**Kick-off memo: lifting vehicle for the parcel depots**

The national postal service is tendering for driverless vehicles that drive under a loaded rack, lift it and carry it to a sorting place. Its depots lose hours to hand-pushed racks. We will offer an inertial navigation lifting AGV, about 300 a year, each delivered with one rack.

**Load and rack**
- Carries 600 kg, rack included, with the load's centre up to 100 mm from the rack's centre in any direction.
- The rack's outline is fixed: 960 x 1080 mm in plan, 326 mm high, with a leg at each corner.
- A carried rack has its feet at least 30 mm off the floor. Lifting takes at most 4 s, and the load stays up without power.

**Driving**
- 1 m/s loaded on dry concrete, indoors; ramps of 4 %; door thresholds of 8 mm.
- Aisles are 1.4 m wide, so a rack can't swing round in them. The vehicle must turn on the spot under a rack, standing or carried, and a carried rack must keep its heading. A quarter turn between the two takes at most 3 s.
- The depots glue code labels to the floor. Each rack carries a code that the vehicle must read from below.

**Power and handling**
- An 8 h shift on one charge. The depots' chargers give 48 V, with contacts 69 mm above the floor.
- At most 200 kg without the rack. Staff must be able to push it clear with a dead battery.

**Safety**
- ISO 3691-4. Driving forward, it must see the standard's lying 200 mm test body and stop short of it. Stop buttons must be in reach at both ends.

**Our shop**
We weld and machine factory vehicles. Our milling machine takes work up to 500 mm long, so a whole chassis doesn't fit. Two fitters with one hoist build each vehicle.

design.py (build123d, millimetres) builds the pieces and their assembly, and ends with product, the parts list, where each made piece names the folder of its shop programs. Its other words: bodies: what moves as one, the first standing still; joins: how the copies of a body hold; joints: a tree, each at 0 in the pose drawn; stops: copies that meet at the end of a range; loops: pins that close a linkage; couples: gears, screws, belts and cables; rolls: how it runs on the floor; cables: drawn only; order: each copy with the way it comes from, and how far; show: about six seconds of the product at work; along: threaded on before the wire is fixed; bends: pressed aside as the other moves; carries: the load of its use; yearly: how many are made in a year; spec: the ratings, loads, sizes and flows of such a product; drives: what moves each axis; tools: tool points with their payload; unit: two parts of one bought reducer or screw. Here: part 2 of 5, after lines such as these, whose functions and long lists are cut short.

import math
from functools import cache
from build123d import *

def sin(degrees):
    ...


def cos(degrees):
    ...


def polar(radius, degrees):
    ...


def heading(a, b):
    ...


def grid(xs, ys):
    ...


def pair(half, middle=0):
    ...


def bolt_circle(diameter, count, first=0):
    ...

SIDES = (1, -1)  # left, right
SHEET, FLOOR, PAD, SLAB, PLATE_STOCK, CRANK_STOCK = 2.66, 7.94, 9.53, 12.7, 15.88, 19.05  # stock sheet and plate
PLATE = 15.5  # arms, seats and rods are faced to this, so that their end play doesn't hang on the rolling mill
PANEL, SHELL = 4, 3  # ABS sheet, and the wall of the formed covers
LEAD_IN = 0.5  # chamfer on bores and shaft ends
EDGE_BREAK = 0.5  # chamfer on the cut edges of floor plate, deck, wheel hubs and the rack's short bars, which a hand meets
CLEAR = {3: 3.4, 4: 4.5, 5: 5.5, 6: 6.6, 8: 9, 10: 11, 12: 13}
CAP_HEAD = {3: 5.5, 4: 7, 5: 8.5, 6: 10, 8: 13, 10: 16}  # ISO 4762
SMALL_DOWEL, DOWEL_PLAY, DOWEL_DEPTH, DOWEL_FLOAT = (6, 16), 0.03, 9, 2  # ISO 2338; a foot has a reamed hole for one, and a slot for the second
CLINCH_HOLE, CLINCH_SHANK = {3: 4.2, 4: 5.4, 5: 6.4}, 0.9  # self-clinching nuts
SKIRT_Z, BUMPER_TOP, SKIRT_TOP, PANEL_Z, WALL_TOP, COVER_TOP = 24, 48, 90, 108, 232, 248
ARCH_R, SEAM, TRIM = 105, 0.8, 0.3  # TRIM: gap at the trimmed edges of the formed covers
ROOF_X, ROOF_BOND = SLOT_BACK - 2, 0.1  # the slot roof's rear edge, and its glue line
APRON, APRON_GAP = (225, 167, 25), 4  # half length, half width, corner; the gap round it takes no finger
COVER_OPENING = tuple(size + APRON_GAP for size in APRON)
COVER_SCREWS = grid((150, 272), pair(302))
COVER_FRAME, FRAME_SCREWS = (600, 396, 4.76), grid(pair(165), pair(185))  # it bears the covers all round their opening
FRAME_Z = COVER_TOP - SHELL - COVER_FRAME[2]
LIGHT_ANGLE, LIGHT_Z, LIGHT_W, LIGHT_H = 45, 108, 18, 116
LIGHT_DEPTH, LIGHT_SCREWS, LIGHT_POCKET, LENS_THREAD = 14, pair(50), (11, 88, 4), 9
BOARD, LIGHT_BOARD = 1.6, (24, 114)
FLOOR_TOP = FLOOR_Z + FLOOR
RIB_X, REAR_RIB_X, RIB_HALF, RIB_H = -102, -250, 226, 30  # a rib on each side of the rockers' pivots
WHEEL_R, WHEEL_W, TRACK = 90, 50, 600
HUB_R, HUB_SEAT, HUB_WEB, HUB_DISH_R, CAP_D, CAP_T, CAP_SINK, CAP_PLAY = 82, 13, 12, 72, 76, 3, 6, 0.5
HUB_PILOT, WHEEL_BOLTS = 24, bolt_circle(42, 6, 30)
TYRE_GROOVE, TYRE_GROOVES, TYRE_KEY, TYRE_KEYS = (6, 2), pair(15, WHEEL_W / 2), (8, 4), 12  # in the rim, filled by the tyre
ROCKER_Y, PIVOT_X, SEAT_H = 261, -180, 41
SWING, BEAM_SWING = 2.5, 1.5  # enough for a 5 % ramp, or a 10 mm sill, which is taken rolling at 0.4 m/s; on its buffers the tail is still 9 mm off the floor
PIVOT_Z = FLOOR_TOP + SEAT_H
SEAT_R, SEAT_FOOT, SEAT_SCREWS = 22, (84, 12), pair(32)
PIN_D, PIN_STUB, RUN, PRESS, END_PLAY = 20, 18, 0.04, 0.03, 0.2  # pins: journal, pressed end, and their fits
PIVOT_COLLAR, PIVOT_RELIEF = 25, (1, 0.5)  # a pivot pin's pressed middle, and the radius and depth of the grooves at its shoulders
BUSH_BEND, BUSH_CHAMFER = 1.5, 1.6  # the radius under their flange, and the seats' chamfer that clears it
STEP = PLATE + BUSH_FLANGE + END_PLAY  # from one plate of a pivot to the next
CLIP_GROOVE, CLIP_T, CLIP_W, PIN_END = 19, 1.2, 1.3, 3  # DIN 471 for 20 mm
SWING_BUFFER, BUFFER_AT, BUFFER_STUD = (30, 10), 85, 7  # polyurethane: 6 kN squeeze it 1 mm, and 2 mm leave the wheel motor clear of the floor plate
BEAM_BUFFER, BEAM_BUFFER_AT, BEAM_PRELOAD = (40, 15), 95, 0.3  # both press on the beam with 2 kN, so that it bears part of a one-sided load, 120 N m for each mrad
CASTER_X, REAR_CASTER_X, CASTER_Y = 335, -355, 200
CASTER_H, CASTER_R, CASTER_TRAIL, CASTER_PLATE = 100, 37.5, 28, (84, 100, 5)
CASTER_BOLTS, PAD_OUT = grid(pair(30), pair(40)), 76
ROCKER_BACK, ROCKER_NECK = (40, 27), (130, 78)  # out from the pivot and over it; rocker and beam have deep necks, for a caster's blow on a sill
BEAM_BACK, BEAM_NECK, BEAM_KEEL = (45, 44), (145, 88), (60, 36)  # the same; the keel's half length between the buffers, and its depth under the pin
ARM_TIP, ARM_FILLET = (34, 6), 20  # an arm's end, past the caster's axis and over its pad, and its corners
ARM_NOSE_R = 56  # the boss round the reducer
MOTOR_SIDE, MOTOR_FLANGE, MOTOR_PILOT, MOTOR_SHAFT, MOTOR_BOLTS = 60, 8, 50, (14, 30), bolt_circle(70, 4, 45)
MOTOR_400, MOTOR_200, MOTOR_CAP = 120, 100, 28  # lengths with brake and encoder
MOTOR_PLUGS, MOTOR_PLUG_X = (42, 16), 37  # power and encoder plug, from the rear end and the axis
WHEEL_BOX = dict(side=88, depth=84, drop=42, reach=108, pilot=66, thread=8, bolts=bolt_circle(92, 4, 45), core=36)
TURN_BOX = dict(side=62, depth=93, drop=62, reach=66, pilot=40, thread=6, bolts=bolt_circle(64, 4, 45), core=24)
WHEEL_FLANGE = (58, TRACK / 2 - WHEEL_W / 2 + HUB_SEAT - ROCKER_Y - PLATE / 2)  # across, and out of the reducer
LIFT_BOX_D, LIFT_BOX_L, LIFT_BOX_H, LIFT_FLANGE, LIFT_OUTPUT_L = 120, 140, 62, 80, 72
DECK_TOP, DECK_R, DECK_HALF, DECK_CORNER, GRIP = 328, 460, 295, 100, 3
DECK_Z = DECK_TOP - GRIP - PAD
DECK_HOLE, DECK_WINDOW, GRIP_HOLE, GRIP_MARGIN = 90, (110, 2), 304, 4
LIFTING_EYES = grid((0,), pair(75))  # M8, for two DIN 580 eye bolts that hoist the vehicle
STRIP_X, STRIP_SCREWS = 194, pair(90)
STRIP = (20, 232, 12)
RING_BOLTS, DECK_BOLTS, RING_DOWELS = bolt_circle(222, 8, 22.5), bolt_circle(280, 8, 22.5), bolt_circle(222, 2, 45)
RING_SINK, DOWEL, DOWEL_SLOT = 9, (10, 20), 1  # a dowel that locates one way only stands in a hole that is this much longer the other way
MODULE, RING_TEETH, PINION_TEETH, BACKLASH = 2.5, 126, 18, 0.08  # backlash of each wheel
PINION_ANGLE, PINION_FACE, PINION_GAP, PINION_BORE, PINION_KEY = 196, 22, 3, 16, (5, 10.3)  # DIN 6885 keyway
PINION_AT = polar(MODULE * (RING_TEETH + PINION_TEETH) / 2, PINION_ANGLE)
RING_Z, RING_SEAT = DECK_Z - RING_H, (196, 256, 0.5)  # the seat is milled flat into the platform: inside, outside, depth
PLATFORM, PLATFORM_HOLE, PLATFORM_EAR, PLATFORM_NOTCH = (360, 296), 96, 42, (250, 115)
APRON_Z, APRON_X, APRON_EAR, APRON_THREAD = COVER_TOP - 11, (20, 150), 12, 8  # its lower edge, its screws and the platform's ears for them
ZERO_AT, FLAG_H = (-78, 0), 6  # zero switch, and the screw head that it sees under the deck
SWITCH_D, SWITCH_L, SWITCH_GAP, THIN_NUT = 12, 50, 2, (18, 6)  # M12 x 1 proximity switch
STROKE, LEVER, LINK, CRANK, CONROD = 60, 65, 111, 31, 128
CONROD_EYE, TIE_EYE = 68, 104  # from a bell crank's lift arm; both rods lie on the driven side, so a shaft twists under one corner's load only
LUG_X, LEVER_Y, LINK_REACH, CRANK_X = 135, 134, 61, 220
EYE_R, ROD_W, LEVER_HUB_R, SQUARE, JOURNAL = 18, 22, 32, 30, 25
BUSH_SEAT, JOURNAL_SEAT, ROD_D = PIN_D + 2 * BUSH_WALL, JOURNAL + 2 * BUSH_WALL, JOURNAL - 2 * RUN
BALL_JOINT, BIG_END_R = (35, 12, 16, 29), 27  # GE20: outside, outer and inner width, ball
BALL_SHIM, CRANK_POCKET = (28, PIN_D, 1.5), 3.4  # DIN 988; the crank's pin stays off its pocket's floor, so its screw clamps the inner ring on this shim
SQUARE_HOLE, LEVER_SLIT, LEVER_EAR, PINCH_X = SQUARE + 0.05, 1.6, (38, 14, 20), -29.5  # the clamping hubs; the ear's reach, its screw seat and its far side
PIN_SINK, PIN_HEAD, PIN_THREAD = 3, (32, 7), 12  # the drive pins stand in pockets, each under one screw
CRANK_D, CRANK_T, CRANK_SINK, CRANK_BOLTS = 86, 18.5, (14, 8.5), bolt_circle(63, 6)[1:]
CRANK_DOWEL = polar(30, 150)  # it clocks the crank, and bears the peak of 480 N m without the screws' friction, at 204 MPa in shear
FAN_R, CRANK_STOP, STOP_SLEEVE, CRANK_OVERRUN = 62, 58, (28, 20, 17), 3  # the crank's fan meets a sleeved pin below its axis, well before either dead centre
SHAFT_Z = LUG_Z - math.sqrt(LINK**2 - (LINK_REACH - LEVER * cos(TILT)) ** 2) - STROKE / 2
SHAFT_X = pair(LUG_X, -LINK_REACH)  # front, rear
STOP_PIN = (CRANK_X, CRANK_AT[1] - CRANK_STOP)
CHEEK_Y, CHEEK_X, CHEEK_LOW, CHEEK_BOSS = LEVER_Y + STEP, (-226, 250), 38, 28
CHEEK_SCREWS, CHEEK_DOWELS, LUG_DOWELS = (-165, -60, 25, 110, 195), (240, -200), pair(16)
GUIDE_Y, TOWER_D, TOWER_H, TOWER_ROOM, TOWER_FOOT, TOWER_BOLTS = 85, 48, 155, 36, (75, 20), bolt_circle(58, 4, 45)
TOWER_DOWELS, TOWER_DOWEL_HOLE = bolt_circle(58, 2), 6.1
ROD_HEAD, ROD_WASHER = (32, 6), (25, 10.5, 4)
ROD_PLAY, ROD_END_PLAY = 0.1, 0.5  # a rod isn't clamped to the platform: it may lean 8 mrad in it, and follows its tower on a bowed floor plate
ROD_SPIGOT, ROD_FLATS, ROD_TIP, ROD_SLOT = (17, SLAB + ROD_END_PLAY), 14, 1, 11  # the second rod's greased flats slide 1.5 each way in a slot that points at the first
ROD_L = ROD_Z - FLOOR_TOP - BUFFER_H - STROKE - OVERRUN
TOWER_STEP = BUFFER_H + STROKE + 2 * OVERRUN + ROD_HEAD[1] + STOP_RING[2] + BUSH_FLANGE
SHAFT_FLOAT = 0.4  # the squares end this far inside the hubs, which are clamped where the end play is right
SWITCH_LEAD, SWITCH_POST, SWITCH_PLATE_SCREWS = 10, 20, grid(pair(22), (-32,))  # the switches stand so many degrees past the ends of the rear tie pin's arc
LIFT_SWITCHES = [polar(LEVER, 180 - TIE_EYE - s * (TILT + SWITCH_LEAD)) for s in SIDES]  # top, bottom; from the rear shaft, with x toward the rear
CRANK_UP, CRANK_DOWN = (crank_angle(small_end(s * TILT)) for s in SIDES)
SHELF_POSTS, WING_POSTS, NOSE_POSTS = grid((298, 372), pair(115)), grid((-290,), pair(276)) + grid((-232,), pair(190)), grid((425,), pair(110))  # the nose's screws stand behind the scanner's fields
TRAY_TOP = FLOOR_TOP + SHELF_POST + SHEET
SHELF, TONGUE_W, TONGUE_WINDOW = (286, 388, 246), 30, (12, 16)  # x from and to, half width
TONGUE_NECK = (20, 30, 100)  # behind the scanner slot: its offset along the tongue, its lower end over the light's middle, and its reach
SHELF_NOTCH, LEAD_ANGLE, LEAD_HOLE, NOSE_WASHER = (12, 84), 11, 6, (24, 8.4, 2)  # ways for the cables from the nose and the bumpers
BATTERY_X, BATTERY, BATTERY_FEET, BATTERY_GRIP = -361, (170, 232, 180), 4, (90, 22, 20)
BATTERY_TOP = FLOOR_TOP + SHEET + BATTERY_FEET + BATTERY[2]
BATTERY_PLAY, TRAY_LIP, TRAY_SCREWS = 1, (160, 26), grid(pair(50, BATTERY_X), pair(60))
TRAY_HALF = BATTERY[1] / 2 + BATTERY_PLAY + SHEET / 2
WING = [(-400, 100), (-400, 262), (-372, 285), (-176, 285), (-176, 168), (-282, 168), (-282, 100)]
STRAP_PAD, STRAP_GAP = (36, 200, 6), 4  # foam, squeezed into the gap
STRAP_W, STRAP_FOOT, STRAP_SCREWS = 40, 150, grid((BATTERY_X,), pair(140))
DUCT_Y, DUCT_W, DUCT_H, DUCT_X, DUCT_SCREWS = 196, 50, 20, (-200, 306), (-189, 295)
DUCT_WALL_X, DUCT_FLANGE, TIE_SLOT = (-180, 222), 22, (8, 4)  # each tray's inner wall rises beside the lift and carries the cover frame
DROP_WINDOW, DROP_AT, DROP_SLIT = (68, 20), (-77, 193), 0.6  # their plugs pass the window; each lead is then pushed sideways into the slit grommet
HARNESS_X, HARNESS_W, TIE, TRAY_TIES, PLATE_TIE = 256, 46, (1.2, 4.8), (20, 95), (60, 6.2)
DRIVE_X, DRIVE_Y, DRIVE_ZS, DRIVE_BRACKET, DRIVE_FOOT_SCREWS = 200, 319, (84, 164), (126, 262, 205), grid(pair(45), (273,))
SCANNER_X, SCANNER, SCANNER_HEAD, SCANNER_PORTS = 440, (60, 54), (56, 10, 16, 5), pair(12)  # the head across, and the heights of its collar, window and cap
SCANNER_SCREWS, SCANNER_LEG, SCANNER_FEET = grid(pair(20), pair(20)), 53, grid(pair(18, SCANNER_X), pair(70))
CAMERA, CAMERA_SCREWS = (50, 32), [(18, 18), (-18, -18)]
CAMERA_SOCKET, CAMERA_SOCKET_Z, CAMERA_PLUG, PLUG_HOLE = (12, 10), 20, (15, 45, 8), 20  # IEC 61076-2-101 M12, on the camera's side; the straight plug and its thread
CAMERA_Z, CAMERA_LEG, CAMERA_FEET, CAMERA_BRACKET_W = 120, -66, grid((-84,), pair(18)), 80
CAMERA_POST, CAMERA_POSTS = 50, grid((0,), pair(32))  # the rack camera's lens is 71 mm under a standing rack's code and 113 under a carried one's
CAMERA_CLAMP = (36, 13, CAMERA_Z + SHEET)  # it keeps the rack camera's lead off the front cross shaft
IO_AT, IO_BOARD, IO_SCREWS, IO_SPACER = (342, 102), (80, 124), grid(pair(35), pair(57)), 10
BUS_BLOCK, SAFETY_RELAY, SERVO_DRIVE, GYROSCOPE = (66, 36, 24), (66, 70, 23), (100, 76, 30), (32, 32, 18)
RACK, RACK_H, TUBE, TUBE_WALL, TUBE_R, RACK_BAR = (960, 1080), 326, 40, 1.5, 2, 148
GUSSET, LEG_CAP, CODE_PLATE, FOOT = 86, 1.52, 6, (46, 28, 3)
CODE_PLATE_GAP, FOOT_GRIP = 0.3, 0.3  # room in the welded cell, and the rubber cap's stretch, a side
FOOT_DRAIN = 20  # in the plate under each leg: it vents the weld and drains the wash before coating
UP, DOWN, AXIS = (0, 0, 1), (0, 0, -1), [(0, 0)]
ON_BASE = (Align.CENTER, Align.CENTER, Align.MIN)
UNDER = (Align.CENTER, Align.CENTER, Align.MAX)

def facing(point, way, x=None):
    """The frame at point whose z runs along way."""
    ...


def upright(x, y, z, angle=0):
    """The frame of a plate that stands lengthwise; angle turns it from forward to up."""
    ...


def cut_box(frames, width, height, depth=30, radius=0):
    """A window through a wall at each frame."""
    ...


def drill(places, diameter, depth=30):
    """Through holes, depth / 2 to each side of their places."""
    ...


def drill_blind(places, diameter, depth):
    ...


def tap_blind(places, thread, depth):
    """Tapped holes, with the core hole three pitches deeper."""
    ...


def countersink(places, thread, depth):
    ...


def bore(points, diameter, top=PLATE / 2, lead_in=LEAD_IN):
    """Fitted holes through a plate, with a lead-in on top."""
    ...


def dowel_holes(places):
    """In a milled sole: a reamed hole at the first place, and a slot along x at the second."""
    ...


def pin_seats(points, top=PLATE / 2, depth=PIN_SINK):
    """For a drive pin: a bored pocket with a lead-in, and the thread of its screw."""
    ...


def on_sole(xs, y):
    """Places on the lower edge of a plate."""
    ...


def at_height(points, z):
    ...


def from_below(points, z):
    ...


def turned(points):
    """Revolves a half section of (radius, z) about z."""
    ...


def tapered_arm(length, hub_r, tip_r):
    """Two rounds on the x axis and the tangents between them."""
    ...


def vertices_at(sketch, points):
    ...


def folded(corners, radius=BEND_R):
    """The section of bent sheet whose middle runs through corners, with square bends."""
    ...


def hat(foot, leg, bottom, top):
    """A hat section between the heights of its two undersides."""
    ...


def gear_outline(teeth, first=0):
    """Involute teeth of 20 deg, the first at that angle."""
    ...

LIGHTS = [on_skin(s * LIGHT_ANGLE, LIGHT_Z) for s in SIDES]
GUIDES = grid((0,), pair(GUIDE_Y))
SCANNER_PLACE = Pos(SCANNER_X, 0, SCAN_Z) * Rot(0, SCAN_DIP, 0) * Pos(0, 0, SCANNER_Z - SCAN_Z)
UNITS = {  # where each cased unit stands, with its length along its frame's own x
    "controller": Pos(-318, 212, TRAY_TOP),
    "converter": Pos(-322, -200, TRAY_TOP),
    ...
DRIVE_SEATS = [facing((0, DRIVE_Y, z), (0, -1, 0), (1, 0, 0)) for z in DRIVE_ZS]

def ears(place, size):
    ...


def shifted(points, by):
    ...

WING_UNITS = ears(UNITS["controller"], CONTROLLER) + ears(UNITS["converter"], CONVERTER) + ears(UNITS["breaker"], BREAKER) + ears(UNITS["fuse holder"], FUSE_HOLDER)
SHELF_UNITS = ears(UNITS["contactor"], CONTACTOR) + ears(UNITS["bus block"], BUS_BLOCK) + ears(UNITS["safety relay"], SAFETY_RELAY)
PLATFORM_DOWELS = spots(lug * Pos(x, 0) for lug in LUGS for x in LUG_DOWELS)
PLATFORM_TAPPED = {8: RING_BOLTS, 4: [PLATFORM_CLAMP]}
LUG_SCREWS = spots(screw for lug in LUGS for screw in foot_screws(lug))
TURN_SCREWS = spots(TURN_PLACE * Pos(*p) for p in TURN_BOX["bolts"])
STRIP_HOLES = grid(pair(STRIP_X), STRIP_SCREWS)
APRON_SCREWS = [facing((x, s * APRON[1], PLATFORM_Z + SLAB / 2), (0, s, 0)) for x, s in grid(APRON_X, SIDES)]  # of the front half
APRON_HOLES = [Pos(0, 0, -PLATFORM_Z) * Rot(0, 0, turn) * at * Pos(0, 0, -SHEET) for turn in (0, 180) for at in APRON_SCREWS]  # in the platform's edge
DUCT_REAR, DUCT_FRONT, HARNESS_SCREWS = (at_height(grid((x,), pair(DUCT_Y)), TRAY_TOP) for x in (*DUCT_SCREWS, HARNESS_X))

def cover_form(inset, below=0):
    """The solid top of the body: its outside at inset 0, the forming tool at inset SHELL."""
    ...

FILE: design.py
def make_top_cover():
    """One half; the other is the same, turned round."""
    length, width, corner = COVER_OPENING
    with BuildPart() as cover:
        add(cover_form(0))
        add(cover_form(SHELL, 5), mode=Mode.SUBTRACT)
        split(bisect_by=Plane.YZ.offset(SEAM / 2))
        split(bisect_by=Plane.XY.offset(WALL_TOP + TRIM))
        cut_box([Pos(0, 0, COVER_TOP)], 2 * length, 2 * width, radius=corner)
        drill(at_height(COVER_SCREWS, COVER_TOP), CLEAR[5])
    return cover.part


def make_slot_roof():
    """The rounded brow over the scanner slot: the front cover's own shape upside down, bonded rim to rim."""
    with BuildPart() as roof:
        add(cover_form(0))
        add(cover_form(SHELL, 5), mode=Mode.SUBTRACT)
        split(bisect_by=Plane.YZ.offset(ROOF_X))
        split(bisect_by=Plane.XY.offset(WALL_TOP + TRIM))
    return roof.part


def make_light_lens():
    """Its face lies at z = 0."""
    with BuildPart() as lens:
        with BuildSketch():
            RectangleRounded(LIGHT_W, LIGHT_H, 4)
        extrude(amount=-LIGHT_DEPTH)
        with BuildSketch(Plane.XY.offset(-LIGHT_DEPTH)):
            SlotOverall(LIGHT_POCKET[1], LIGHT_POCKET[0], rotation=90)
        extrude(amount=LIGHT_POCKET[2], mode=Mode.SUBTRACT)
        tap_blind(from_below(grid((0,), LIGHT_SCREWS), -LIGHT_DEPTH), 3, LENS_THREAD)
    return lens.part


def make_light_board():
    with BuildPart() as board:
        Box(*LIGHT_BOARD, BOARD, align=ON_BASE)
        drill(grid((0,), LIGHT_SCREWS), 3.2)
    return board.part


# ================================================================ running gear
def belly(x):
    """A point of a rocker's underside: a shallow vee, which lands flat on a buffer at full swing."""
    return x, (abs(x) * sin(SWING) - SEAT_H + SWING_BUFFER[1]) / cos(SWING)


def arm_tail(side, caster, heel, neck, back):
    """From the heel behind the buffer out over a caster pad and back, for rocker and beam."""
    seat, length = CASTER_H + PAD - PIVOT_Z, caster + ARM_TIP[0]
    return [(side * x, y) for x, y in (heel, (heel[0] + 10, seat), (length, seat), (length, seat + ARM_TIP[1]), neck, back)]


ROCKER_WHEEL = (-PIVOT_X, WHEEL_R - PIVOT_Z)
ROCKER_BOLTS = shifted(WHEEL_BOX["bolts"], ROCKER_WHEEL)


def make_rocker():
    """Its origin is the pivot."""
    tail = arm_tail(-1, PIVOT_X - REAR_CASTER_X, belly(BUFFER_AT + SWING_BUFFER[0] / 2 + 2), ROCKER_NECK, ROCKER_BACK)
    with BuildPart() as rocker:
        with BuildSketch() as outline:
            Polygon(*tail[::-1], belly(0), belly(ROCKER_WHEEL[0]), ROCKER_WHEEL, ROCKER_BACK, align=None)
            with Locations(ROCKER_WHEEL):
                Circle(ARM_NOSE_R)
            waist = outline.vertices().sort_by_distance((ROCKER_WHEEL[0] - ARM_NOSE_R, ROCKER_BACK[1]))[0]
            fillet([waist, *vertices_at(outline, tail[1::3] + [tail[5], ROCKER_BACK])], ARM_FILLET)
        extrude(amount=PLATE / 2, both=True)
        bore([(0, 0)], PIVOT_COLLAR)
        bore([ROCKER_WHEEL], WHEEL_BOX["pilot"])
        drill(ROCKER_BOLTS, CLEAR[8])
    return rocker.part


def make_caster_beam():
    """Its flat belly lies on both buffers; a keel between them makes up for the pin's hole."""
    heel = (BEAM_BUFFER_AT + BEAM_BUFFER[0] / 2, BEAM_BUFFER[1] - BEAM_PRELOAD - SEAT_H)
    left, right = (arm_tail(s, CASTER_Y, heel, BEAM_NECK, BEAM_BACK) for s in SIDES)
    keel = [(-BEAM_KEEL[0], heel[1]), (0, -BEAM_KEEL[1]), (BEAM_KEEL[0], heel[1])]
    with BuildPart() as beam:
        with BuildSketch() as outline:
            Polygon(*left, *right[::-1], *keel, align=None)
            fillet(vertices_at(outline, keel + [tail[k] for tail in (left, right) for k in (1, 4, 5)]), ARM_FILLET)
        extrude(amount=PLATE / 2, both=True)
        bore([(0, 0)], PIVOT_COLLAR)
    return beam.part


def make_caster_pad():
    with BuildPart() as pad:
        with BuildSketch():
            with Locations((0, -CASTER_PLATE[1] / 2)):
                RectangleRounded(CASTER_PLATE[0], CASTER_PLATE[1] / 2 + PAD_OUT, 8, align=(Align.CENTER, Align.MIN))
        extrude(amount=PAD)
        drill(CASTER_BOLTS, 8)
    return pad.part


FOOT_HOLES = on_sole(SEAT_SCREWS, -SEAT_H)


def seat(radius, hole, lead_in, screw_hole, dowels):
    """A T-shaped foot with its eye at the origin."""
    shoulder = SEAT_FOOT[1] - SEAT_H
    with BuildPart() as block:
        with BuildSketch() as outline:
            Circle(radius)
            Rectangle(2 * radius, SEAT_H, align=(Align.CENTER, Align.MAX))
            with Locations((0, shoulder)):
                Rectangle(*SEAT_FOOT, align=(Align.CENTER, Align.MAX))
            fillet(vertices_at(outline, grid(pair(radius), (shoulder,))), 3)
        extrude(amount=PLATE / 2, both=True)
        bore(AXIS, hole, lead_in=lead_in)
        drill(FOOT_HOLES, screw_hole)
        dowel_holes(on_sole(dowels, -SEAT_H))
    return block.part


def make_pivot_seat():
    """It has one dowel, under the eye: the dowels of two seats aim the pin, and the pin squares both seats."""
    return seat(SEAT_R, BUSH_SEAT, BUSH_CHAMFER, CLEAR[8], (0,))


PIVOT_PIN_HALF = STEP + PLATE / 2
PIVOT_NECK = ((PIN_D - RUN) / 2 - PIVOT_RELIEF[1], PLATE / 2 + PIVOT_RELIEF[0])  # the bottom of a groove: radius, and distance from the middle


def make_pivot_pin():
    """Its collar is pressed into the arm and shut in between the flanges of the bushes, in which both ends run."""
    run, tight = (PIN_D - RUN) / 2, (PIVOT_COLLAR + PRESS) / 2
    groove = (PIVOT_NECK[0] + PIVOT_RELIEF[0], PIVOT_NECK[1])
    half = [(tight, PLATE / 2 - LEAD_IN), (tight - LEAD_IN / 2, PLATE / 2), (groove[0], PLATE / 2), (run, groove[1]),
            (run, PIVOT_PIN_HALF - 1), (run - 1, PIVOT_PIN_HALF), (0, PIVOT_PIN_HALF)]
    with BuildPart() as pin:
        with BuildSketch(Plane.XZ):
            Polygon(*half, *[(r, -z) for r, z in half[::-1]], align=None)
            with Locations(*grid(groove[:1], pair(groove[1]))):
                Circle(PIVOT_RELIEF[0], mode=Mode.SUBTRACT)
        revolve(axis=Axis.Z)
    return pin.part


HUB_FACE = HUB_SEAT + HUB_WEB  # under the wheel screws' heads
RIM_HOLES = [facing((x, y, WHEEL_W / 2), (x, y, 0)) for x, y in bolt_circle(2 * HUB_R, TYRE_KEYS)]


def make_wheel_hub():
    """z = 0 is the inboard side."""
    pilot, recess, mouth = HUB_PILOT / 2, CAP_D / 2, WHEEL_W - CAP_SINK
    with BuildPart() as hub:
        turned([(pilot + LEAD_IN, HUB_SEAT), (HUB_DISH_R, HUB_SEAT), (HUB_DISH_R, EDGE_BREAK), (HUB_DISH_R + EDGE_BREAK, 0),
                (HUB_R - EDGE_BREAK, 0), (HUB_R, EDGE_BREAK), (HUB_R, WHEEL_W - EDGE_BREAK), (HUB_R - EDGE_BREAK, WHEEL_W), (HUB_DISH_R, WHEEL_W),
                (recess + EDGE_BREAK, mouth), (recess, mouth - EDGE_BREAK), (recess, HUB_FACE), (pilot, HUB_FACE), (pilot, HUB_SEAT + LEAD_IN)])
        drill(at_height(WHEEL_BOLTS, HUB_FACE), CLEAR[8])
        with BuildSketch(Plane.XZ):
            with Locations(*grid((HUB_R,), TYRE_GROOVES)):
                Rectangle(2 * TYRE_GROOVE[1], TYRE_GROOVE[0])
        revolve(axis=Axis.Z, mode=Mode.SUBTRACT)
        drill_blind(RIM_HOLES, *TYRE_KEY)
    return hub.part


def make_tyre():
    """Polyurethane, moulded onto the blasted and primed rim and into its grooves and holes; it tapers a little from the middle, for draft."""
    edge, root, hub = WHEEL_R - 0.5, HUB_R - TYRE_KEY[1], make_wheel_hub()
    with BuildPart() as tyre:
        turned([(root - 1, 0), (edge - 3, 0), (edge, 3), (WHEEL_R, WHEEL_W / 2), (edge, WHEEL_W - 3), (edge - 3, WHEEL_W), (root - 1, WHEEL_W)])
        add(hub, mode=Mode.SUBTRACT)
    return tyre.part


SPIGOT = 4  # height of the pilots on the reducers' flanges
CAP_H, CAP_BOSS = WHEEL_W - CAP_SINK - HUB_SEAT - SPIGOT, 22


def make_hub_cap():
    """Its face lies at z = 0; the boss stands on the reducer's pilot."""
    r = CAP_D / 2 - CAP_PLAY
    with BuildPart() as cap:
        turned([(0, 0), (r - 1, 0), (r, -1), (r, -CAP_T), (CAP_BOSS / 2, -CAP_T), (CAP_BOSS / 2, -CAP_H), (0, -CAP_H)])
        countersink([(0, 0)], 6, CAP_H)
    return cap.part


# ================================================================ lift
CHEEK_BORES = [(x, SHAFT_Z) for x in SHAFT_X]
CHEEK_TAPPED = shifted(SWITCH_PLATE_SCREWS, CHEEK_BORES[1])
CHEEK_FEET, CHEEK_DOWEL_HOLES = on_sole(CHEEK_SCREWS, FLOOR_TOP), on_sole(CHEEK_DOWELS, FLOOR_TOP)
CHEEK_THREAD = 16


def make_lift_cheek():
    """Carries both cross shafts and stiffens the floor; x and y are the body's x and z. Its seats take a bush from either face."""
    top, low = SHAFT_Z + CHEEK_BOSS, FLOOR_TOP + CHEEK_LOW
    rear, front = SHAFT_X[1], SHAFT_X[0]
    ridge = [(CHEEK_X[1], low), (front + 60, low), (front + 24, top), (front - 24, top), (front - 70, low + 8), (RIB_X + 60, low + 8), (RIB_X + 10, top - 8), (rear + 24, top), (CHEEK_X[0], top)]
    with BuildPart() as cheek:
        with BuildSketch() as outline:
            Polygon((CHEEK_X[0], FLOOR_TOP), (CHEEK_X[1], FLOOR_TOP), *ridge, align=None)
            fillet(vertices_at(outline, ridge), 14)
            with Locations((RIB_X, FLOOR_TOP)):
                RectangleRounded(SLAB + 16, 2 * RIB_H + 6, 8, mode=Mode.SUBTRACT)
        extrude(amount=PLATE / 2, both=True)
        with Locations(*at_height(CHEEK_BORES, PLATE / 2), *from_below(CHEEK_BORES, -PLATE / 2)):
            CounterSinkHole(JOURNAL_SEAT / 2, JOURNAL_SEAT / 2 + BUSH_CHAMFER, PLATE, 90)
        bore([STOP_PIN], PIN_STUB)
        drill(CHEEK_TAPPED, 5)
        tap_blind(CHEEK_FEET, 8, CHEEK_THREAD)
        dowel_holes(CHEEK_DOWEL_HOLES)
    return cheek.part


SQUARE_HALF, SHAFT_HALF = LEVER_Y + PLATE / 2, CHEEK_Y + PLATE / 2


def make_cross_shaft():
    with BuildPart() as shaft:
        Cylinder((JOURNAL - RUN) / 2, 2 * SHAFT_HALF)
        chamfer(shaft.edges().filter_by(GeomType.CIRCLE), 1)
        Box(SQUARE, SQUARE, 2 * (SQUARE_HALF - SHAFT_FLOAT))
    return shaft.part


LIFT_ARM = 45  # a lever's square stands on its corner, and its hub is slit along -x
LIFT_EYE, *ROD_EYES = (polar(LEVER, LIFT_ARM - angle) for angle in (0, CONROD_EYE, TIE_EYE))
PINCH_SEAT = facing((PINCH_X, -LEVER_EAR[1], 0), (0, -1, 0))


def lever(outline):
    """A plate of that outline with a lift eye, and a hub that one screw draws shut on the square shaft."""
    reach, near, far = LEVER_EAR
    with BuildPart() as plate:
        with BuildSketch():
            add(outline)
            with Locations((-reach, -near)):
                Rectangle(reach, near + far, align=(Align.MIN, Align.MIN))
                Rectangle(reach + PINCH_X + CAP_HEAD[8] / 2 + 1, reach, align=(Align.MIN, Align.MAX), mode=Mode.SUBTRACT)
            Rectangle(SQUARE_HOLE, SQUARE_HOLE, rotation=LIFT_ARM, mode=Mode.SUBTRACT)
            Rectangle(reach, LEVER_SLIT, align=(Align.MAX, Align.CENTER), mode=Mode.SUBTRACT)
        extrude(amount=PLATE / 2, both=True)
        bore([LIFT_EYE], PIN_STUB)
        drill_blind([PINCH_SEAT], CLEAR[8], near)
        drill_blind([PINCH_SEAT], 8, near + far)
    return plate.part


def make_lift_lever():
    """On the right side, where no rod pulls."""
    return lever(tapered_arm(LEVER, LEVER_HUB_R, EYE_R).rotate(Axis.Z, LIFT_ARM))


def make_bell_crank():
    """On the driven side, with a seat for the connecting rod's pin and one for the tie rod's."""
    arm = tapered_arm(LEVER, LEVER_HUB_R, EYE_R)
    with BuildSketch() as outline:
        for angle in (0, CONROD_EYE, TIE_EYE):
            add(arm, rotation=LIFT_ARM - angle)
        with Locations((Vector(ROD_EYES[0]) + Vector(ROD_EYES[1])) / 2):
            SlotCenterToCenter(math.dist(*ROD_EYES), 2 * EYE_R, rotation=heading(*ROD_EYES))
        fillet([v for v in outline.vertices() if abs(heading((0, 0), (v.X, v.Y)) - LIFT_ARM + CONROD_EYE / 2) < 0.01], 10)
    blank = lever(outline.sketch)
    with BuildPart() as crank:
        add(blank)
        pin_seats(ROD_EYES)
    return crank.part


def rod(length, far_r=EYE_R, far_bore=BUSH_SEAT, far_lead_in=BUSH_CHAMFER):
    """A bar with a bushed eye at the origin and another eye at length."""
    with BuildPart() as bar:
        with BuildSketch() as outline:
            Circle(EYE_R)
            Rectangle(length, ROD_W, align=(Align.MIN, Align.CENTER))
            with Locations((length, 0)):
                Circle(far_r)
            fillet([v for v in outline.vertices() if abs(abs(v.Y) - ROD_W / 2) < 0.01], 16)
        extrude(amount=PLATE / 2, both=True)
        bore(AXIS, BUSH_SEAT, lead_in=BUSH_CHAMFER)
        bore([(length, 0)], far_bore, lead_in=far_lead_in)
    return bar.part


def make_lift_link():
    return rod(LINK)


def make_tie_rod():
    return rod(2 * LUG_X)


def make_connecting_rod():
    return rod(CONROD, BIG_END_R, BALL_JOINT[0] - PRESS, LEAD_IN)


PIN_STUB_L, PIN_RUN = PLATE - 0.5, STEP + END_PLAY
PIN_L = PIN_RUN + CLIP_W + PIN_END


def make_link_pin():
    """Its shoulder lies at z = 0, the pressed end below."""
    stub, run, groove = (PIN_STUB + PRESS) / 2, (PIN_D - RUN) / 2, CLIP_GROOVE / 2
    with BuildPart() as pin:
        turned([(0, -PIN_STUB_L), (stub - 1, -PIN_STUB_L), (stub, 1 - PIN_STUB_L), (stub, 0), (run, 0), (run, PIN_RUN), (groove, PIN_RUN),
                (groove, PIN_RUN + CLIP_W), (run, PIN_RUN + CLIP_W), (run, PIN_L - 1), (run - 1, PIN_L), (0, PIN_L)])
    return pin.part


PIN_NECK = PIN_RUN + END_PLAY / 2
PIN_TOP = PIN_NECK + PIN_HEAD[1]


def make_drive_pin():
    """Hollow, for the rods that carry the whole load: its screw clamps it into its pocket, and its head keeps the rod on. The plate's face lies at z = 0."""
    run, head = (PIN_D - RUN) / 2, PIN_HEAD[0] / 2
    with BuildPart() as pin:
        turned([(0, -PIN_SINK), (run - LEAD_IN, -PIN_SINK), (run, LEAD_IN - PIN_SINK), (run, PIN_NECK), (head, PIN_NECK), (head, PIN_TOP), (0, PIN_TOP)])
        countersink([(0, 0, PIN_TOP)], PIN_THREAD, PIN_TOP + PIN_SINK)
    return pin.part


STOP_GAP = math.degrees(math.asin(STOP_SLEEVE[0] / 2 / CRANK_STOP)) + CRANK_OVERRUN
FAN = (CRANK_UP - 270 + STOP_GAP, CRANK_DOWN + 90 - STOP_GAP)  # its edges, from the crank's pin


def make_crank():
    """z = 0 lies on the reducer's flange; each edge of its fan is an end stop."""
    with BuildPart() as crank:
        with BuildSketch() as outline:
            with BuildLine():
                rim = CenterArc((0, 0), FAN_R, FAN[0], FAN[1] - FAN[0])
                Polyline(rim @ 1, (0, 0), rim @ 0)
            make_face()
            Circle(CRANK_D / 2)
            fillet(vertices_at(outline, [polar(r, edge) for r in (CRANK_D / 2, FAN_R) for edge in FAN]), 2)
        extrude(amount=CRANK_T)
        drill(AXIS, HUB_PILOT, 2 * CRANK_T)
        pin_seats([(CRANK, 0)], CRANK_T, CRANK_POCKET)
        bore([CRANK_DOWEL], DOWEL[0] - PRESS, CRANK_T)
        with Locations(*at_height(CRANK_BOLTS, CRANK_T)):
            CounterBoreHole(CLEAR[8] / 2, CRANK_SINK[0] / 2, CRANK_SINK[1], CRANK_T)
    return crank.part


TOWER_THREAD = 15


def make_guide_tower():
    hole, room, r, foot = JOURNAL_SEAT / 2, TOWER_ROOM / 2, TOWER_D / 2, TOWER_FOOT[0] / 2
    with BuildPart() as tower:
        turned([(room, 0), (foot, 0), (foot, TOWER_FOOT[1]), (r, TOWER_FOOT[1] + foot - r), (r, TOWER_H), (hole + BUSH_CHAMFER, TOWER_H), (hole, TOWER_H - BUSH_CHAMFER),
                (hole, TOWER_STEP + BUSH_CHAMFER), (hole + BUSH_CHAMFER, TOWER_STEP), (room, TOWER_STEP)])
        tap_blind(from_below(TOWER_BOLTS, 0), 8, TOWER_THREAD)
        drill_blind(from_below(TOWER_DOWELS, 0), TOWER_DOWEL_HOLE, DOWEL_DEPTH + 3)
    return tower.part


ROD_THREAD = 23


def make_guide_rod():
    """Its shoulder lies at z = 0; the head meets the lift's rubber stops, both ways."""
    r, spigot, head = ROD_D / 2, (ROD_SPIGOT[0] - ROD_PLAY) / 2, ROD_HEAD[0] / 2
    with BuildPart() as guide:
        turned([(0, -ROD_L), (head, -ROD_L), (head, ROD_HEAD[1] - ROD_L), (r, ROD_HEAD[1] - ROD_L), (r, -LEAD_IN), (r - LEAD_IN, 0), (spigot, 0),
                (spigot, ROD_SPIGOT[1] - ROD_TIP), (spigot - ROD_TIP, ROD_SPIGOT[1]), (0, ROD_SPIGOT[1])])
        with Locations(*grid(pair((ROD_FLATS - ROD_PLAY + ROD_D) / 2), (0,))):
            Box(ROD_D, ROD_D, ROD_SPIGOT[1], align=ON_BASE, mode=Mode.SUBTRACT)
        tap_blind([(0, 0, ROD_SPIGOT[1])], 10, ROD_THREAD)
    return guide.part


def make_platform():
    with BuildPart() as platform:
        with BuildSketch() as outline:
            RectangleRounded(*PLATFORM, 12)
            with Locations(PINION_AT):
                Circle(PLATFORM_EAR)
            Rectangle(2 * (APRON_X[0] + APRON_EAR), 2 * (APRON[1] - SHEET))
            with Locations(*grid(pair(APRON_X[1]), (0,))):
                Rectangle(2 * APRON_EAR, 2 * (APRON[1] - SHEET))
            with Locations((PLATFORM_NOTCH[0], 0)):
                Circle(PLATFORM_NOTCH[1], mode=Mode.SUBTRACT)
            Circle(PLATFORM_HOLE / 2, mode=Mode.SUBTRACT)
        extrude(amount=SLAB)
        with BuildSketch(Plane.XY.offset(SLAB)):
            Circle(RING_SEAT[1] / 2)
            Circle(RING_SEAT[0] / 2, mode=Mode.SUBTRACT)
        extrude(amount=-RING_SEAT[2], mode=Mode.SUBTRACT)
        for thread, points in PLATFORM_TAPPED.items():
            drill(points, thread)
        drill(LUG_SCREWS, CLEAR[8])
        bore(GUIDES[:1], ROD_SPIGOT[0], SLAB)
        with BuildSketch():
            with Locations(GUIDES[1]):
                SlotCenterToCenter(ROD_SLOT, ROD_FLATS, rotation=90)
        extrude(amount=SLAB, mode=Mode.SUBTRACT)
        drill(PLATFORM_DOWELS, SMALL_DOWEL[0] - PRESS)
        bore(RING_DOWELS, DOWEL[0] - PRESS, SLAB - RING_SEAT[2])
        bore([PINION_AT], TURN_BOX["pilot"], SLAB)
        countersink(at_height(TURN_SCREWS, SLAB), 6, SLAB)
        drill([ZERO_AT], SWITCH_D + 0.5)
        tap_blind(APRON_HOLES, 4, APRON_THREAD)
    return platform.part


def make_platform_lug():
    return seat(EYE_R, PIN_STUB, LEAD_IN, 8, LUG_DOWELS)

def make_switch_plate():
    """Holds the lift's two end switches, which see only the head of the rear tie pin; its origin lies on the rear shaft's axis."""
    with BuildPart() as plate:
        with BuildSketch() as outline:
            Polygon((-30, -42), (30, -42), (66, 30), (66, 54), (-12, 75), (-41, 75), (-41, 40), align=None)
            fillet(outline.vertices(), 6)
        extrude(amount=SHEET)
        drill(LIFT_SWITCHES, SWITCH_D + 0.5)
        drill(SWITCH_PLATE_SCREWS, CLEAR[5])
    return plate.part


# ================================================================ deck
def make_pinion():
    with BuildPart() as pinion:
        with BuildSketch():
            add(gear_outline(PINION_TEETH))
            Rectangle(PINION_KEY[1], PINION_KEY[0], align=(Align.MIN, Align.CENTER), mode=Mode.SUBTRACT)
        extrude(amount=PINION_FACE)
        drill([(0, 0)], PINION_BORE, 3 * PINION_FACE)
    return pinion.part


def make_apron():
    """One half of the guard that rides with the platform: it closes the cover's opening at every height of the lift."""
    length, width, corner = APRON
    with BuildPart() as apron:
        with BuildSketch(Plane.XY.offset(APRON_Z)):
            RectangleRounded(2 * length, 2 * width, corner)
            RectangleRounded(2 * (length - SHEET), 2 * (width - SHEET), corner - SHEET, mode=Mode.SUBTRACT)
            split(bisect_by=Plane.YZ.offset(SEAM / 2))
        extrude(amount=DECK_Z - APRON_GAP - APRON_Z)
        drill(APRON_SCREWS, CLEAR[5])
    return apron.part


def deck_plan(inset):
    with BuildSketch() as outline:
        Circle(DECK_R - inset)
        Rectangle(3 * DECK_R, 2 * (DECK_HALF - inset), mode=Mode.INTERSECT)
        fillet([v for v in outline.vertices() if abs(v.Y) > 1], DECK_CORNER - inset)
    return outline.sketch


def make_deck():
    with BuildPart() as deck:
        extrude(deck_plan(0), amount=PAD)
        drill([(0, 0)], DECK_HOLE)
        chamfer(deck.faces().filter_by(Axis.Z).edges(), EDGE_BREAK)
        countersink(at_height(DECK_BOLTS, PAD), 8, PAD)
        drill(STRIP_HOLES + [ZERO_AT], 6)
        drill(LIFTING_EYES, 8)
    return deck.part


def make_deck_window():
    """Taped over the deck's hole, lower than the pads, where it can be wiped: the rack camera looks through it."""
    with BuildPart() as window:
        with BuildSketch():
            Circle(DECK_WINDOW[0] / 2)
        extrude(amount=DECK_WINDOW[1])
    return window.part


def make_deck_pad():
    """The rubber face of one half of the deck."""
    with BuildPart() as pad:
        with BuildSketch():
            add(deck_plan(GRIP_MARGIN))
            split(bisect_by=Plane.YZ.offset(1))
            Circle(GRIP_HOLE / 2, mode=Mode.SUBTRACT)
            with Locations((STRIP_X, 0)):
                RectangleRounded(STRIP[0] + 3, STRIP[1] + 3, 2, mode=Mode.SUBTRACT)
        extrude(amount=GRIP)
    return pad.part


def make_locating_strip():
    """Catches the rack if it slides on the pads."""
    with BuildPart() as strip:
        Box(*STRIP, align=ON_BASE)
        countersink(at_height(grid((0,), STRIP_SCREWS), STRIP[2]), 6, STRIP[2])
    return strip.part


# ================================================================ trays and brackets
def make_battery_tray():
    """A channel for the battery, with a wing over each rear caster."""
    low, high, lip = FLOOR_TOP + SHEET / 2, TRAY_TOP - SHEET / 2, BATTERY[0] / 2 + BATTERY_PLAY + SHEET / 2
    x0, x1 = WING[0][0], WING[-1][0]
    with BuildPart() as tray:
        section = folded([(-DUCT_Y, high), (-TRAY_HALF, high), (-TRAY_HALF, low), (TRAY_HALF, low), (TRAY_HALF, high), (DUCT_Y, high)])
        extrude(Plane.YZ.offset(x0) * section, amount=x1 - x0)
        with BuildSketch(Plane.XY.offset(TRAY_TOP)) as wings:
            Polygon(*[(x, max(y, STRAP_FOOT)) for x, y in WING[::-1]], align=None)
            fillet(vertices_at(wings.sketch_local, WING[2:6]), 6)
            mirror(about=Plane.XZ)
        extrude(amount=SHEET, dir=DOWN)
        section = folded([(BATTERY_X - lip, low + TRAY_LIP[1]), (BATTERY_X - lip, low), (BATTERY_X + lip, low), (BATTERY_X + lip, low + TRAY_LIP[1])])
        extrude(Plane.XZ * section, amount=TRAY_LIP[0] / 2, both=True)
        drill(at_height(TRAY_SCREWS, FLOOR_TOP) + at_height(WING_POSTS, TRAY_TOP), CLEAR[6])
        drill(WING_UNITS + DUCT_REAR, CLINCH_HOLE[4])
        drill(at_height(STRAP_SCREWS, TRAY_TOP), CLINCH_HOLE[5])
    return tray.part


def make_battery_strap():
    with BuildPart() as strap:
        extrude(Plane.YZ * hat(STRAP_FOOT, TRAY_HALF, TRAY_TOP, BATTERY_TOP + STRAP_GAP), amount=STRAP_W / 2, both=True)
        drill(at_height(shifted(STRAP_SCREWS, (-BATTERY_X, 0)), TRAY_TOP), CLEAR[5])
    return strap.part


TONGUES = [light * Pos(0, 0, -LIGHT_DEPTH - BOARD) for light in LIGHTS]  # the faces that the light boards lie on


def make_front_shelf():
    """Carries the power switching and the I/O board; a tongue at each corner holds a light bar."""
    (aside, low, reach), high = TONGUE_NECK, TRAY_TOP - SHEET / 2 - LIGHT_Z
    with BuildPart() as shelf:
        with BuildSketch(Plane.XY.offset(TRAY_TOP)):
            with Locations((SHELF[0], 0)):
                RectangleRounded(SHELF[1] - SHELF[0], 2 * SHELF[2], 6, align=(Align.MIN, Align.CENTER))
            with Locations((SHELF[1], -SHELF_NOTCH[0] / 2)):
                RectangleRounded(2 * SHELF_NOTCH[0], SHELF_NOTCH[1], 5, mode=Mode.SUBTRACT)
        extrude(amount=-SHEET)
        section = folded([(SHEET / 2, low), (SHEET / 2, high), (reach, high)])
        for tongue, s in zip(TONGUES, SIDES):
            extrude(tongue * facing((s * aside, 0, 0), (1, 0, 0), DOWN) * section, amount=TONGUE_W / 2, both=True)
        with Locations(*TONGUES):
            Box(TONGUE_W, LIGHT_H, SHEET, align=UNDER)
        cut_box(TONGUES, *TONGUE_WINDOW, 10, 2)
        drill([tongue * Pos(0, y) for tongue in TONGUES for y in LIGHT_SCREWS], CLEAR[3], 10)
        drill(at_height(SHELF_POSTS, TRAY_TOP), CLEAR[6])
        drill(SHELF_UNITS + DUCT_FRONT, CLINCH_HOLE[4])
        drill(at_height(shifted(IO_SCREWS, IO_AT), TRAY_TOP), CLINCH_HOLE[3])
    return shelf.part


def duct(side):
    """A channel along the lift; its origin lies under its middle line, beside the deck's axis."""
    wall, low, top = side * (DUCT_W - SHEET) / 2, SHEET / 2, FRAME_Z - TRAY_TOP - SHEET / 2
    with BuildPart() as tray:
        section = folded([(-wall, DUCT_H), (-wall, low), (wall, low), (wall, DUCT_H)])
        extrude(Plane.YZ.offset(DUCT_X[0]) * section, amount=DUCT_X[1] - DUCT_X[0])
        section = folded([(-wall, DUCT_H), (-wall, top), (side * (DUCT_FLANGE - DUCT_W / 2), top)])
        extrude(Plane.YZ.offset(DUCT_WALL_X[0]) * section, amount=DUCT_WALL_X[1] - DUCT_WALL_X[0])
        cut_box([upright(x, -wall, DUCT_H + TIE_SLOT[1] / 2) for x in TRAY_TIES], *TIE_SLOT)
        drill(grid((*DUCT_SCREWS, HARNESS_X), (0,)), CLEAR[4])
        drill([(x, y - side * DUCT_Y, top) for x, y in FRAME_SCREWS if side * y > 0], CLINCH_HOLE[4])
    return tray.part


def make_cable_tray():
    """On the left, for the signal cables."""
    blank = duct(1)
    with BuildPart() as tray:
        add(blank)
        cut_box([Pos(DROP_AT[0], DROP_AT[1] - DUCT_Y)], *DROP_WINDOW, radius=6)
    return tray.part


def make_power_tray():
    """On the right."""
    return duct(-1)


def make_cover_frame():
    length, width, corner = COVER_OPENING
    with BuildPart() as frame:
        with BuildSketch():
            RectangleRounded(*COVER_FRAME[:2], 2 * corner)
            RectangleRounded(2 * length, 2 * width, corner, mode=Mode.SUBTRACT)
        extrude(amount=COVER_FRAME[2])
        countersink(at_height(FRAME_SCREWS, COVER_FRAME[2]), 4, COVER_FRAME[2])
    return frame.part


def make_harness_plate():
    """Hangs under both cable trays and keeps the cables that cross off the crank."""
    with BuildPart() as plate:
        with BuildSketch(Plane.XY.offset(TRAY_TOP)):
            with Locations((HARNESS_X, 0)):
                RectangleRounded(HARNESS_W, 2 * DUCT_Y + DUCT_W, 6)
        extrude(amount=-SHEET)
        drill(HARNESS_SCREWS, CLINCH_HOLE[4])
    return plate.part


DRIVE_EARS = [ear for seat_ in DRIVE_SEATS for ear in ears(seat_, SERVO_DRIVE)]


def make_drive_bracket():
    """Carries two servo drives and spreads their heat into the floor plate."""
    width, toe, top = DRIVE_BRACKET
    low, back = FLOOR_TOP + SHEET / 2, DRIVE_Y + SHEET / 2
    with BuildPart() as bracket:
        extrude(Plane.YZ * folded([(toe, low), (back, low), (back, top)]), amount=width / 2, both=True)
        drill(at_height(DRIVE_FOOT_SCREWS, FLOOR_TOP), CLEAR[5])
        drill(DRIVE_EARS, CLINCH_HOLE[4])
    return bracket.part


def make_scanner_bracket():
    """A hat whose top is bent along lines that dip ahead."""
    half, stub, low = SCANNER[0] / 2, 10, FLOOR_TOP + SHEET / 2
    upper = [(SCANNER_PLACE * Pos(x, 0, -stub)).position for x in pair(half)]
    with BuildPart() as bracket:
        section = folded([(-SCANNER_LEG, -stub), (-SCANNER_LEG, -SHEET / 2), (SCANNER_LEG, -SHEET / 2), (SCANNER_LEG, -stub)])
        extrude(SCANNER_PLACE * (Plane.YZ * section), amount=half, both=True)
        for s in SIDES:
            with BuildSketch(Plane.XZ.offset(-s * SCANNER_LEG)) as leg:
                Polygon(*[(p.X, p.Z) for p in upper], *grid(pair(-half, SCANNER_X), (low + stub,)), align=None)
            extrude(leg.sketch, amount=SHEET / 2, both=True)
            section = folded([(s * SCANNER_LEG, low + stub), (s * SCANNER_LEG, low), (s * (SCANNER_FEET[0][1] + 9), low)])
            extrude(Plane.YZ.offset(SCANNER_X) * section, amount=half, both=True)
        drill([SCANNER_PLACE * Pos(*p) for p in SCANNER_SCREWS], CLEAR[3])
        drill(at_height(SCANNER_FEET, FLOOR_TOP), CLEAR[4])
    return bracket.part


GYRO_EARS, CAMERA_POST_SEATS = ears(UNITS["gyroscope"], GYROSCOPE), at_height(CAMERA_POSTS, CAMERA_Z + SHEET)
CAMERA_BRACKET_NUTS = [*GYRO_EARS, *CAMERA_POST_SEATS, Pos(*CAMERA_CLAMP)]


def make_camera_bracket():
    """Holds the floor camera on the turning axis, with the gyroscope beside it and the rack camera on two posts above it."""
    low, high = FLOOR_TOP + SHEET / 2, CAMERA_Z + SHEET / 2
    with BuildPart() as bracket:
        section = folded([(CAMERA_FEET[0][0] - 7, low), (CAMERA_LEG, low), (CAMERA_LEG, high), (CAMERA_CLAMP[0] + 8, high)])
        extrude(Plane.XZ * section, amount=CAMERA_BRACKET_W / 2, both=True)
        drill(at_height(CAMERA_FEET, FLOOR_TOP), CLEAR[5])
        drill(at_height(CAMERA_SCREWS, CAMERA_Z), CLEAR[3])
        drill([facing((CAMERA_LEG, 0, CAMERA_Z - CAMERA_SOCKET_Z), (1, 0, 0))], PLUG_HOLE)
        drill(CAMERA_BRACKET_NUTS, CLINCH_HOLE[4])
    return bracket.part


RACK_CAMERA_TURN = Rot(0, 0, 90)


def make_camera_tray():
    with BuildPart() as tray:
        with BuildSketch():
            RectangleRounded(CAMERA[0] + 4, CAMERA_BRACKET_W, 10)
        extrude(amount=SHEET)
        drill(CAMERA_POSTS, CLEAR[4])
        drill([RACK_CAMERA_TURN * Pos(*p) for p in CAMERA_SCREWS], CLEAR[3])
    return tray.part


def make_io_board():
    with BuildPart() as board:
        Box(*IO_BOARD, BOARD, align=ON_BASE)
        drill(IO_SCREWS, 3.2)
    return board.part


# ================================================================ rack
RACK_LEGS = grid(pair(RACK[0] / 2 - TUBE / 2), pair(RACK[1] / 2 - TUBE / 2))
RAIL_L, BEARER_L = RACK[0] - 2 * TUBE, RACK[1] - 2 * TUBE
MIDDLE_L, OUTER_L, LEG_L = 2 * RACK_BAR - TUBE, RACK[0] / 2 - RACK_BAR - 1.5 * TUBE, RACK_H - FOOT[2] - 2 * LEG_CAP


def square_tube(length):
    with BuildPart() as tube:
        with BuildSketch():
            RectangleRounded(TUBE, TUBE, TUBE_R)
            RectangleRounded(TUBE - 2 * TUBE_WALL, TUBE - 2 * TUBE_WALL, TUBE_R - TUBE_WALL, mode=Mode.SUBTRACT)
        extrude(amount=length / 2, both=True)
    return tube.part


def short_bar(length):
    """Its ends are chamfered above and below, where they stand free over the bearers' round corners."""
    tube = square_tube(length)
    with BuildPart() as bar:
        add(tube)
        with BuildSketch(Plane.XZ):
            with GridLocations(TUBE, length, 2, 2):
                RegularPolygon(EDGE_BREAK, 4)
        extrude(amount=TUBE, both=True, mode=Mode.SUBTRACT)
    return bar.part


def make_rack_rail():
    return square_tube(RAIL_L)


def make_rack_bearer():
    return square_tube(BEARER_L)


def make_rack_middle_bar():
    return short_bar(MIDDLE_L)


def make_rack_outer_bar():
    return short_bar(OUTER_L)


def make_rack_leg():
    return square_tube(LEG_L)


def make_leg_cap():
    with BuildPart() as cap:
        with BuildSketch():
            RectangleRounded(TUBE, TUBE, TUBE_R)
        extrude(amount=LEG_CAP)
    return cap.part


def make_foot_plate():
    """Spreads a leg's load over the sole of its rubber cap."""
    with BuildPart() as plate:
        with BuildSketch():
            RectangleRounded(TUBE, TUBE, TUBE_R)
        extrude(amount=LEG_CAP)
        drill(AXIS, FOOT_DRAIN)
    return plate.part


def make_rack_gusset():
    """Lies on the outside of a corner, whose tip is its origin."""
    with BuildPart() as gusset:
        with BuildSketch():
            Polygon((0, 0), (GUSSET, 0), (GUSSET, TUBE - 2), (TUBE - 2, GUSSET), (0, GUSSET), align=None)
        extrude(amount=LEG_CAP / 2, both=True)
    return gusset.part


def make_code_plate():
    """Carries the rack's code label over the upward camera; it is glued into the middle cell, which it fills."""
    with BuildPart() as plate:
        Box(MIDDLE_L - 2 * CODE_PLATE_GAP, MIDDLE_L - 2 * CODE_PLATE_GAP, CODE_PLATE, align=ON_BASE)
    return plate.part


# ================================================================ bought: motors and reducers
def motor_case(length):
    """Stator, brake and encoder in their case; the flange's face lies at z = 0."""
    shaft = MOTOR_SHAFT[0] / 2 + 0.05
    with BuildPart() as case:
        with BuildSketch():
            RectangleRounded(MOTOR_SIDE, MOTOR_SIDE, 5)
        extrude(amount=MOTOR_CAP - length)
        Cylinder(MOTOR_PILOT / 2 - 0.02, 3, align=ON_BASE)
        Cylinder(27, length, align=UNDER)
        drill_blind(at_height(bolt_circle(74, 4, 45), -MOTOR_FLANGE), 14, length)
        drill(MOTOR_BOLTS, CLEAR[5])
        for back in MOTOR_PLUGS:
            with Locations((MOTOR_PLUG_X - 3, 0, back - length)):
                Box(20, 26, 16)
        drill([(0, 0)], 2 * shaft, 2 * (length - MOTOR_CAP))
        drill_blind([(0, 0, -12)], 35, length - 75 + 0.4)
    return case.part


def motor_rotor(length):
    with BuildPart() as rotor:
        with Locations((0, 0, MOTOR_SHAFT[1])):
            Cylinder(MOTOR_SHAFT[0] / 2, MOTOR_SHAFT[1] + length - MOTOR_CAP - 1, align=UNDER)
        with Locations((0, 0, -12.2)):
            Cylinder(17, length - 75, align=UNDER)
    return rotor.part


def make_motor_400():
    return motor_case(MOTOR_400)


def make_rotor_400():
    return motor_rotor(MOTOR_400)


def make_motor_200():
    return motor_case(MOTOR_200)


def make_rotor_200():
    return motor_rotor(MOTOR_200)


def motor_seat(box):
    """The motor's frame on a right-angle reducer."""
    return facing((box["reach"], 0, -box["drop"]), (-1, 0, 0), (0, 1, 0))


LIFT_MOTOR_SEAT = Pos(0, 0, -LIFT_BOX_L)
HUB_D, HUB_L, HUB_SCREW = 34, 34, facing((10.5, 5, 10), (0, 1, 0))  # the reducers' clamping hub


def cut_motor_seat(frame, reach):
    """Pilot, tapped holes, the room of the input shaft and the key hole to its clamp screw."""
    mouth = frame * Rot(180, 0, 0)
    drill_blind([mouth], MOTOR_PILOT, 3.5)
    drill_blind([mouth], HUB_D + 0.1, HUB_L + 0.2)
    drill_blind([mouth], 10.1, reach)
    drill_blind([mouth * Pos(*p) for p in MOTOR_BOLTS], 5, 12)
    drill_blind([frame * HUB_SCREW * Pos(0, 0, MOTOR_SIDE / 2)], CAP_HEAD[4] + 1, MOTOR_SIDE / 2)


def input_shaft(reach):
    """Clamping hub and first pinion shaft, in the motor's frame."""
    with BuildPart() as shaft:
        turned([(MOTOR_SHAFT[0] / 2, 4), (HUB_D / 2, 4), (HUB_D / 2, HUB_L), (5, HUB_L), (5, reach), (0, reach), (0, MOTOR_SHAFT[1] + 1), (MOTOR_SHAFT[0] / 2, MOTOR_SHAFT[1] + 1)])
        Box(HUB_D, 1.5, MOTOR_SHAFT[1] - 4, align=(Align.MIN, Align.CENTER, Align.MIN), mode=Mode.SUBTRACT)
        drill_blind([HUB_SCREW * Pos(0, 0, HUB_D)], CAP_HEAD[4] + 0.5, HUB_D)
        drill_blind([HUB_SCREW], CLEAR[4], HUB_SCREW.position.Y)
        drill_blind([HUB_SCREW], 4, HUB_D)
    return shaft.part


def angle_reducer(box):
    """Its mounting face lies at z = 0, the motor along +x."""
    with BuildPart() as case:
        with BuildSketch():
            RectangleRounded(box["side"], box["side"], 8)
        extrude(amount=-box["depth"])
        Cylinder(box["pilot"] / 2 - 0.02, 5, align=ON_BASE)
        with BuildSketch(Plane(motor_seat(box))):
            Circle(MOTOR_SIDE / 2 - 1)
        extrude(amount=box["reach"])
        with BuildSketch(Plane(motor_seat(box))):
            RectangleRounded(MOTOR_SIDE, MOTOR_SIDE, 5)
        extrude(amount=16)
        cut_motor_seat(motor_seat(box), box["reach"])
        drill_blind([(0, 0, 5)], box["core"] + 0.1, box["depth"] - 3)
        drill_blind([(0, 0, -8)], box["core"] + 10.1, 10.4)
        drill_blind(box["bolts"], box["thread"], 2 * box["thread"])
    return case.part


def output_core(box):
    with Locations((0, 0, 5.2)):
        Cylinder(box["core"] / 2, box["depth"] - 4, align=UNDER)
    with Locations((0, 0, -8.2)):
        Cylinder(box["core"] / 2 + 5, 10, align=UNDER)


def make_wheel_reducer():
    return angle_reducer(WHEEL_BOX)


def make_wheel_input():
    return input_shaft(WHEEL_BOX["reach"] - WHEEL_BOX["core"] / 2 - 1)


WHEEL_FACE = PLATE + WHEEL_FLANGE[1]


def make_wheel_output():
    with BuildPart() as output:
        output_core(WHEEL_BOX)
        turned([(0, 5.2), (WHEEL_FLANGE[0] / 2, 5.2), (WHEEL_FLANGE[0] / 2, WHEEL_FACE), ((HUB_PILOT - RUN) / 2, WHEEL_FACE), ((HUB_PILOT - RUN) / 2, WHEEL_FACE + SPIGOT), (0, WHEEL_FACE + SPIGOT)])
        drill_blind(at_height(WHEEL_BOLTS, WHEEL_FACE), 8, 16)
        drill_blind([(0, 0, WHEEL_FACE + SPIGOT)], 6, 16)
    return output.part


def make_turn_reducer():
    return angle_reducer(TURN_BOX)


def make_turn_input():
    return input_shaft(TURN_BOX["reach"] - TURN_BOX["core"] / 2 - 1)
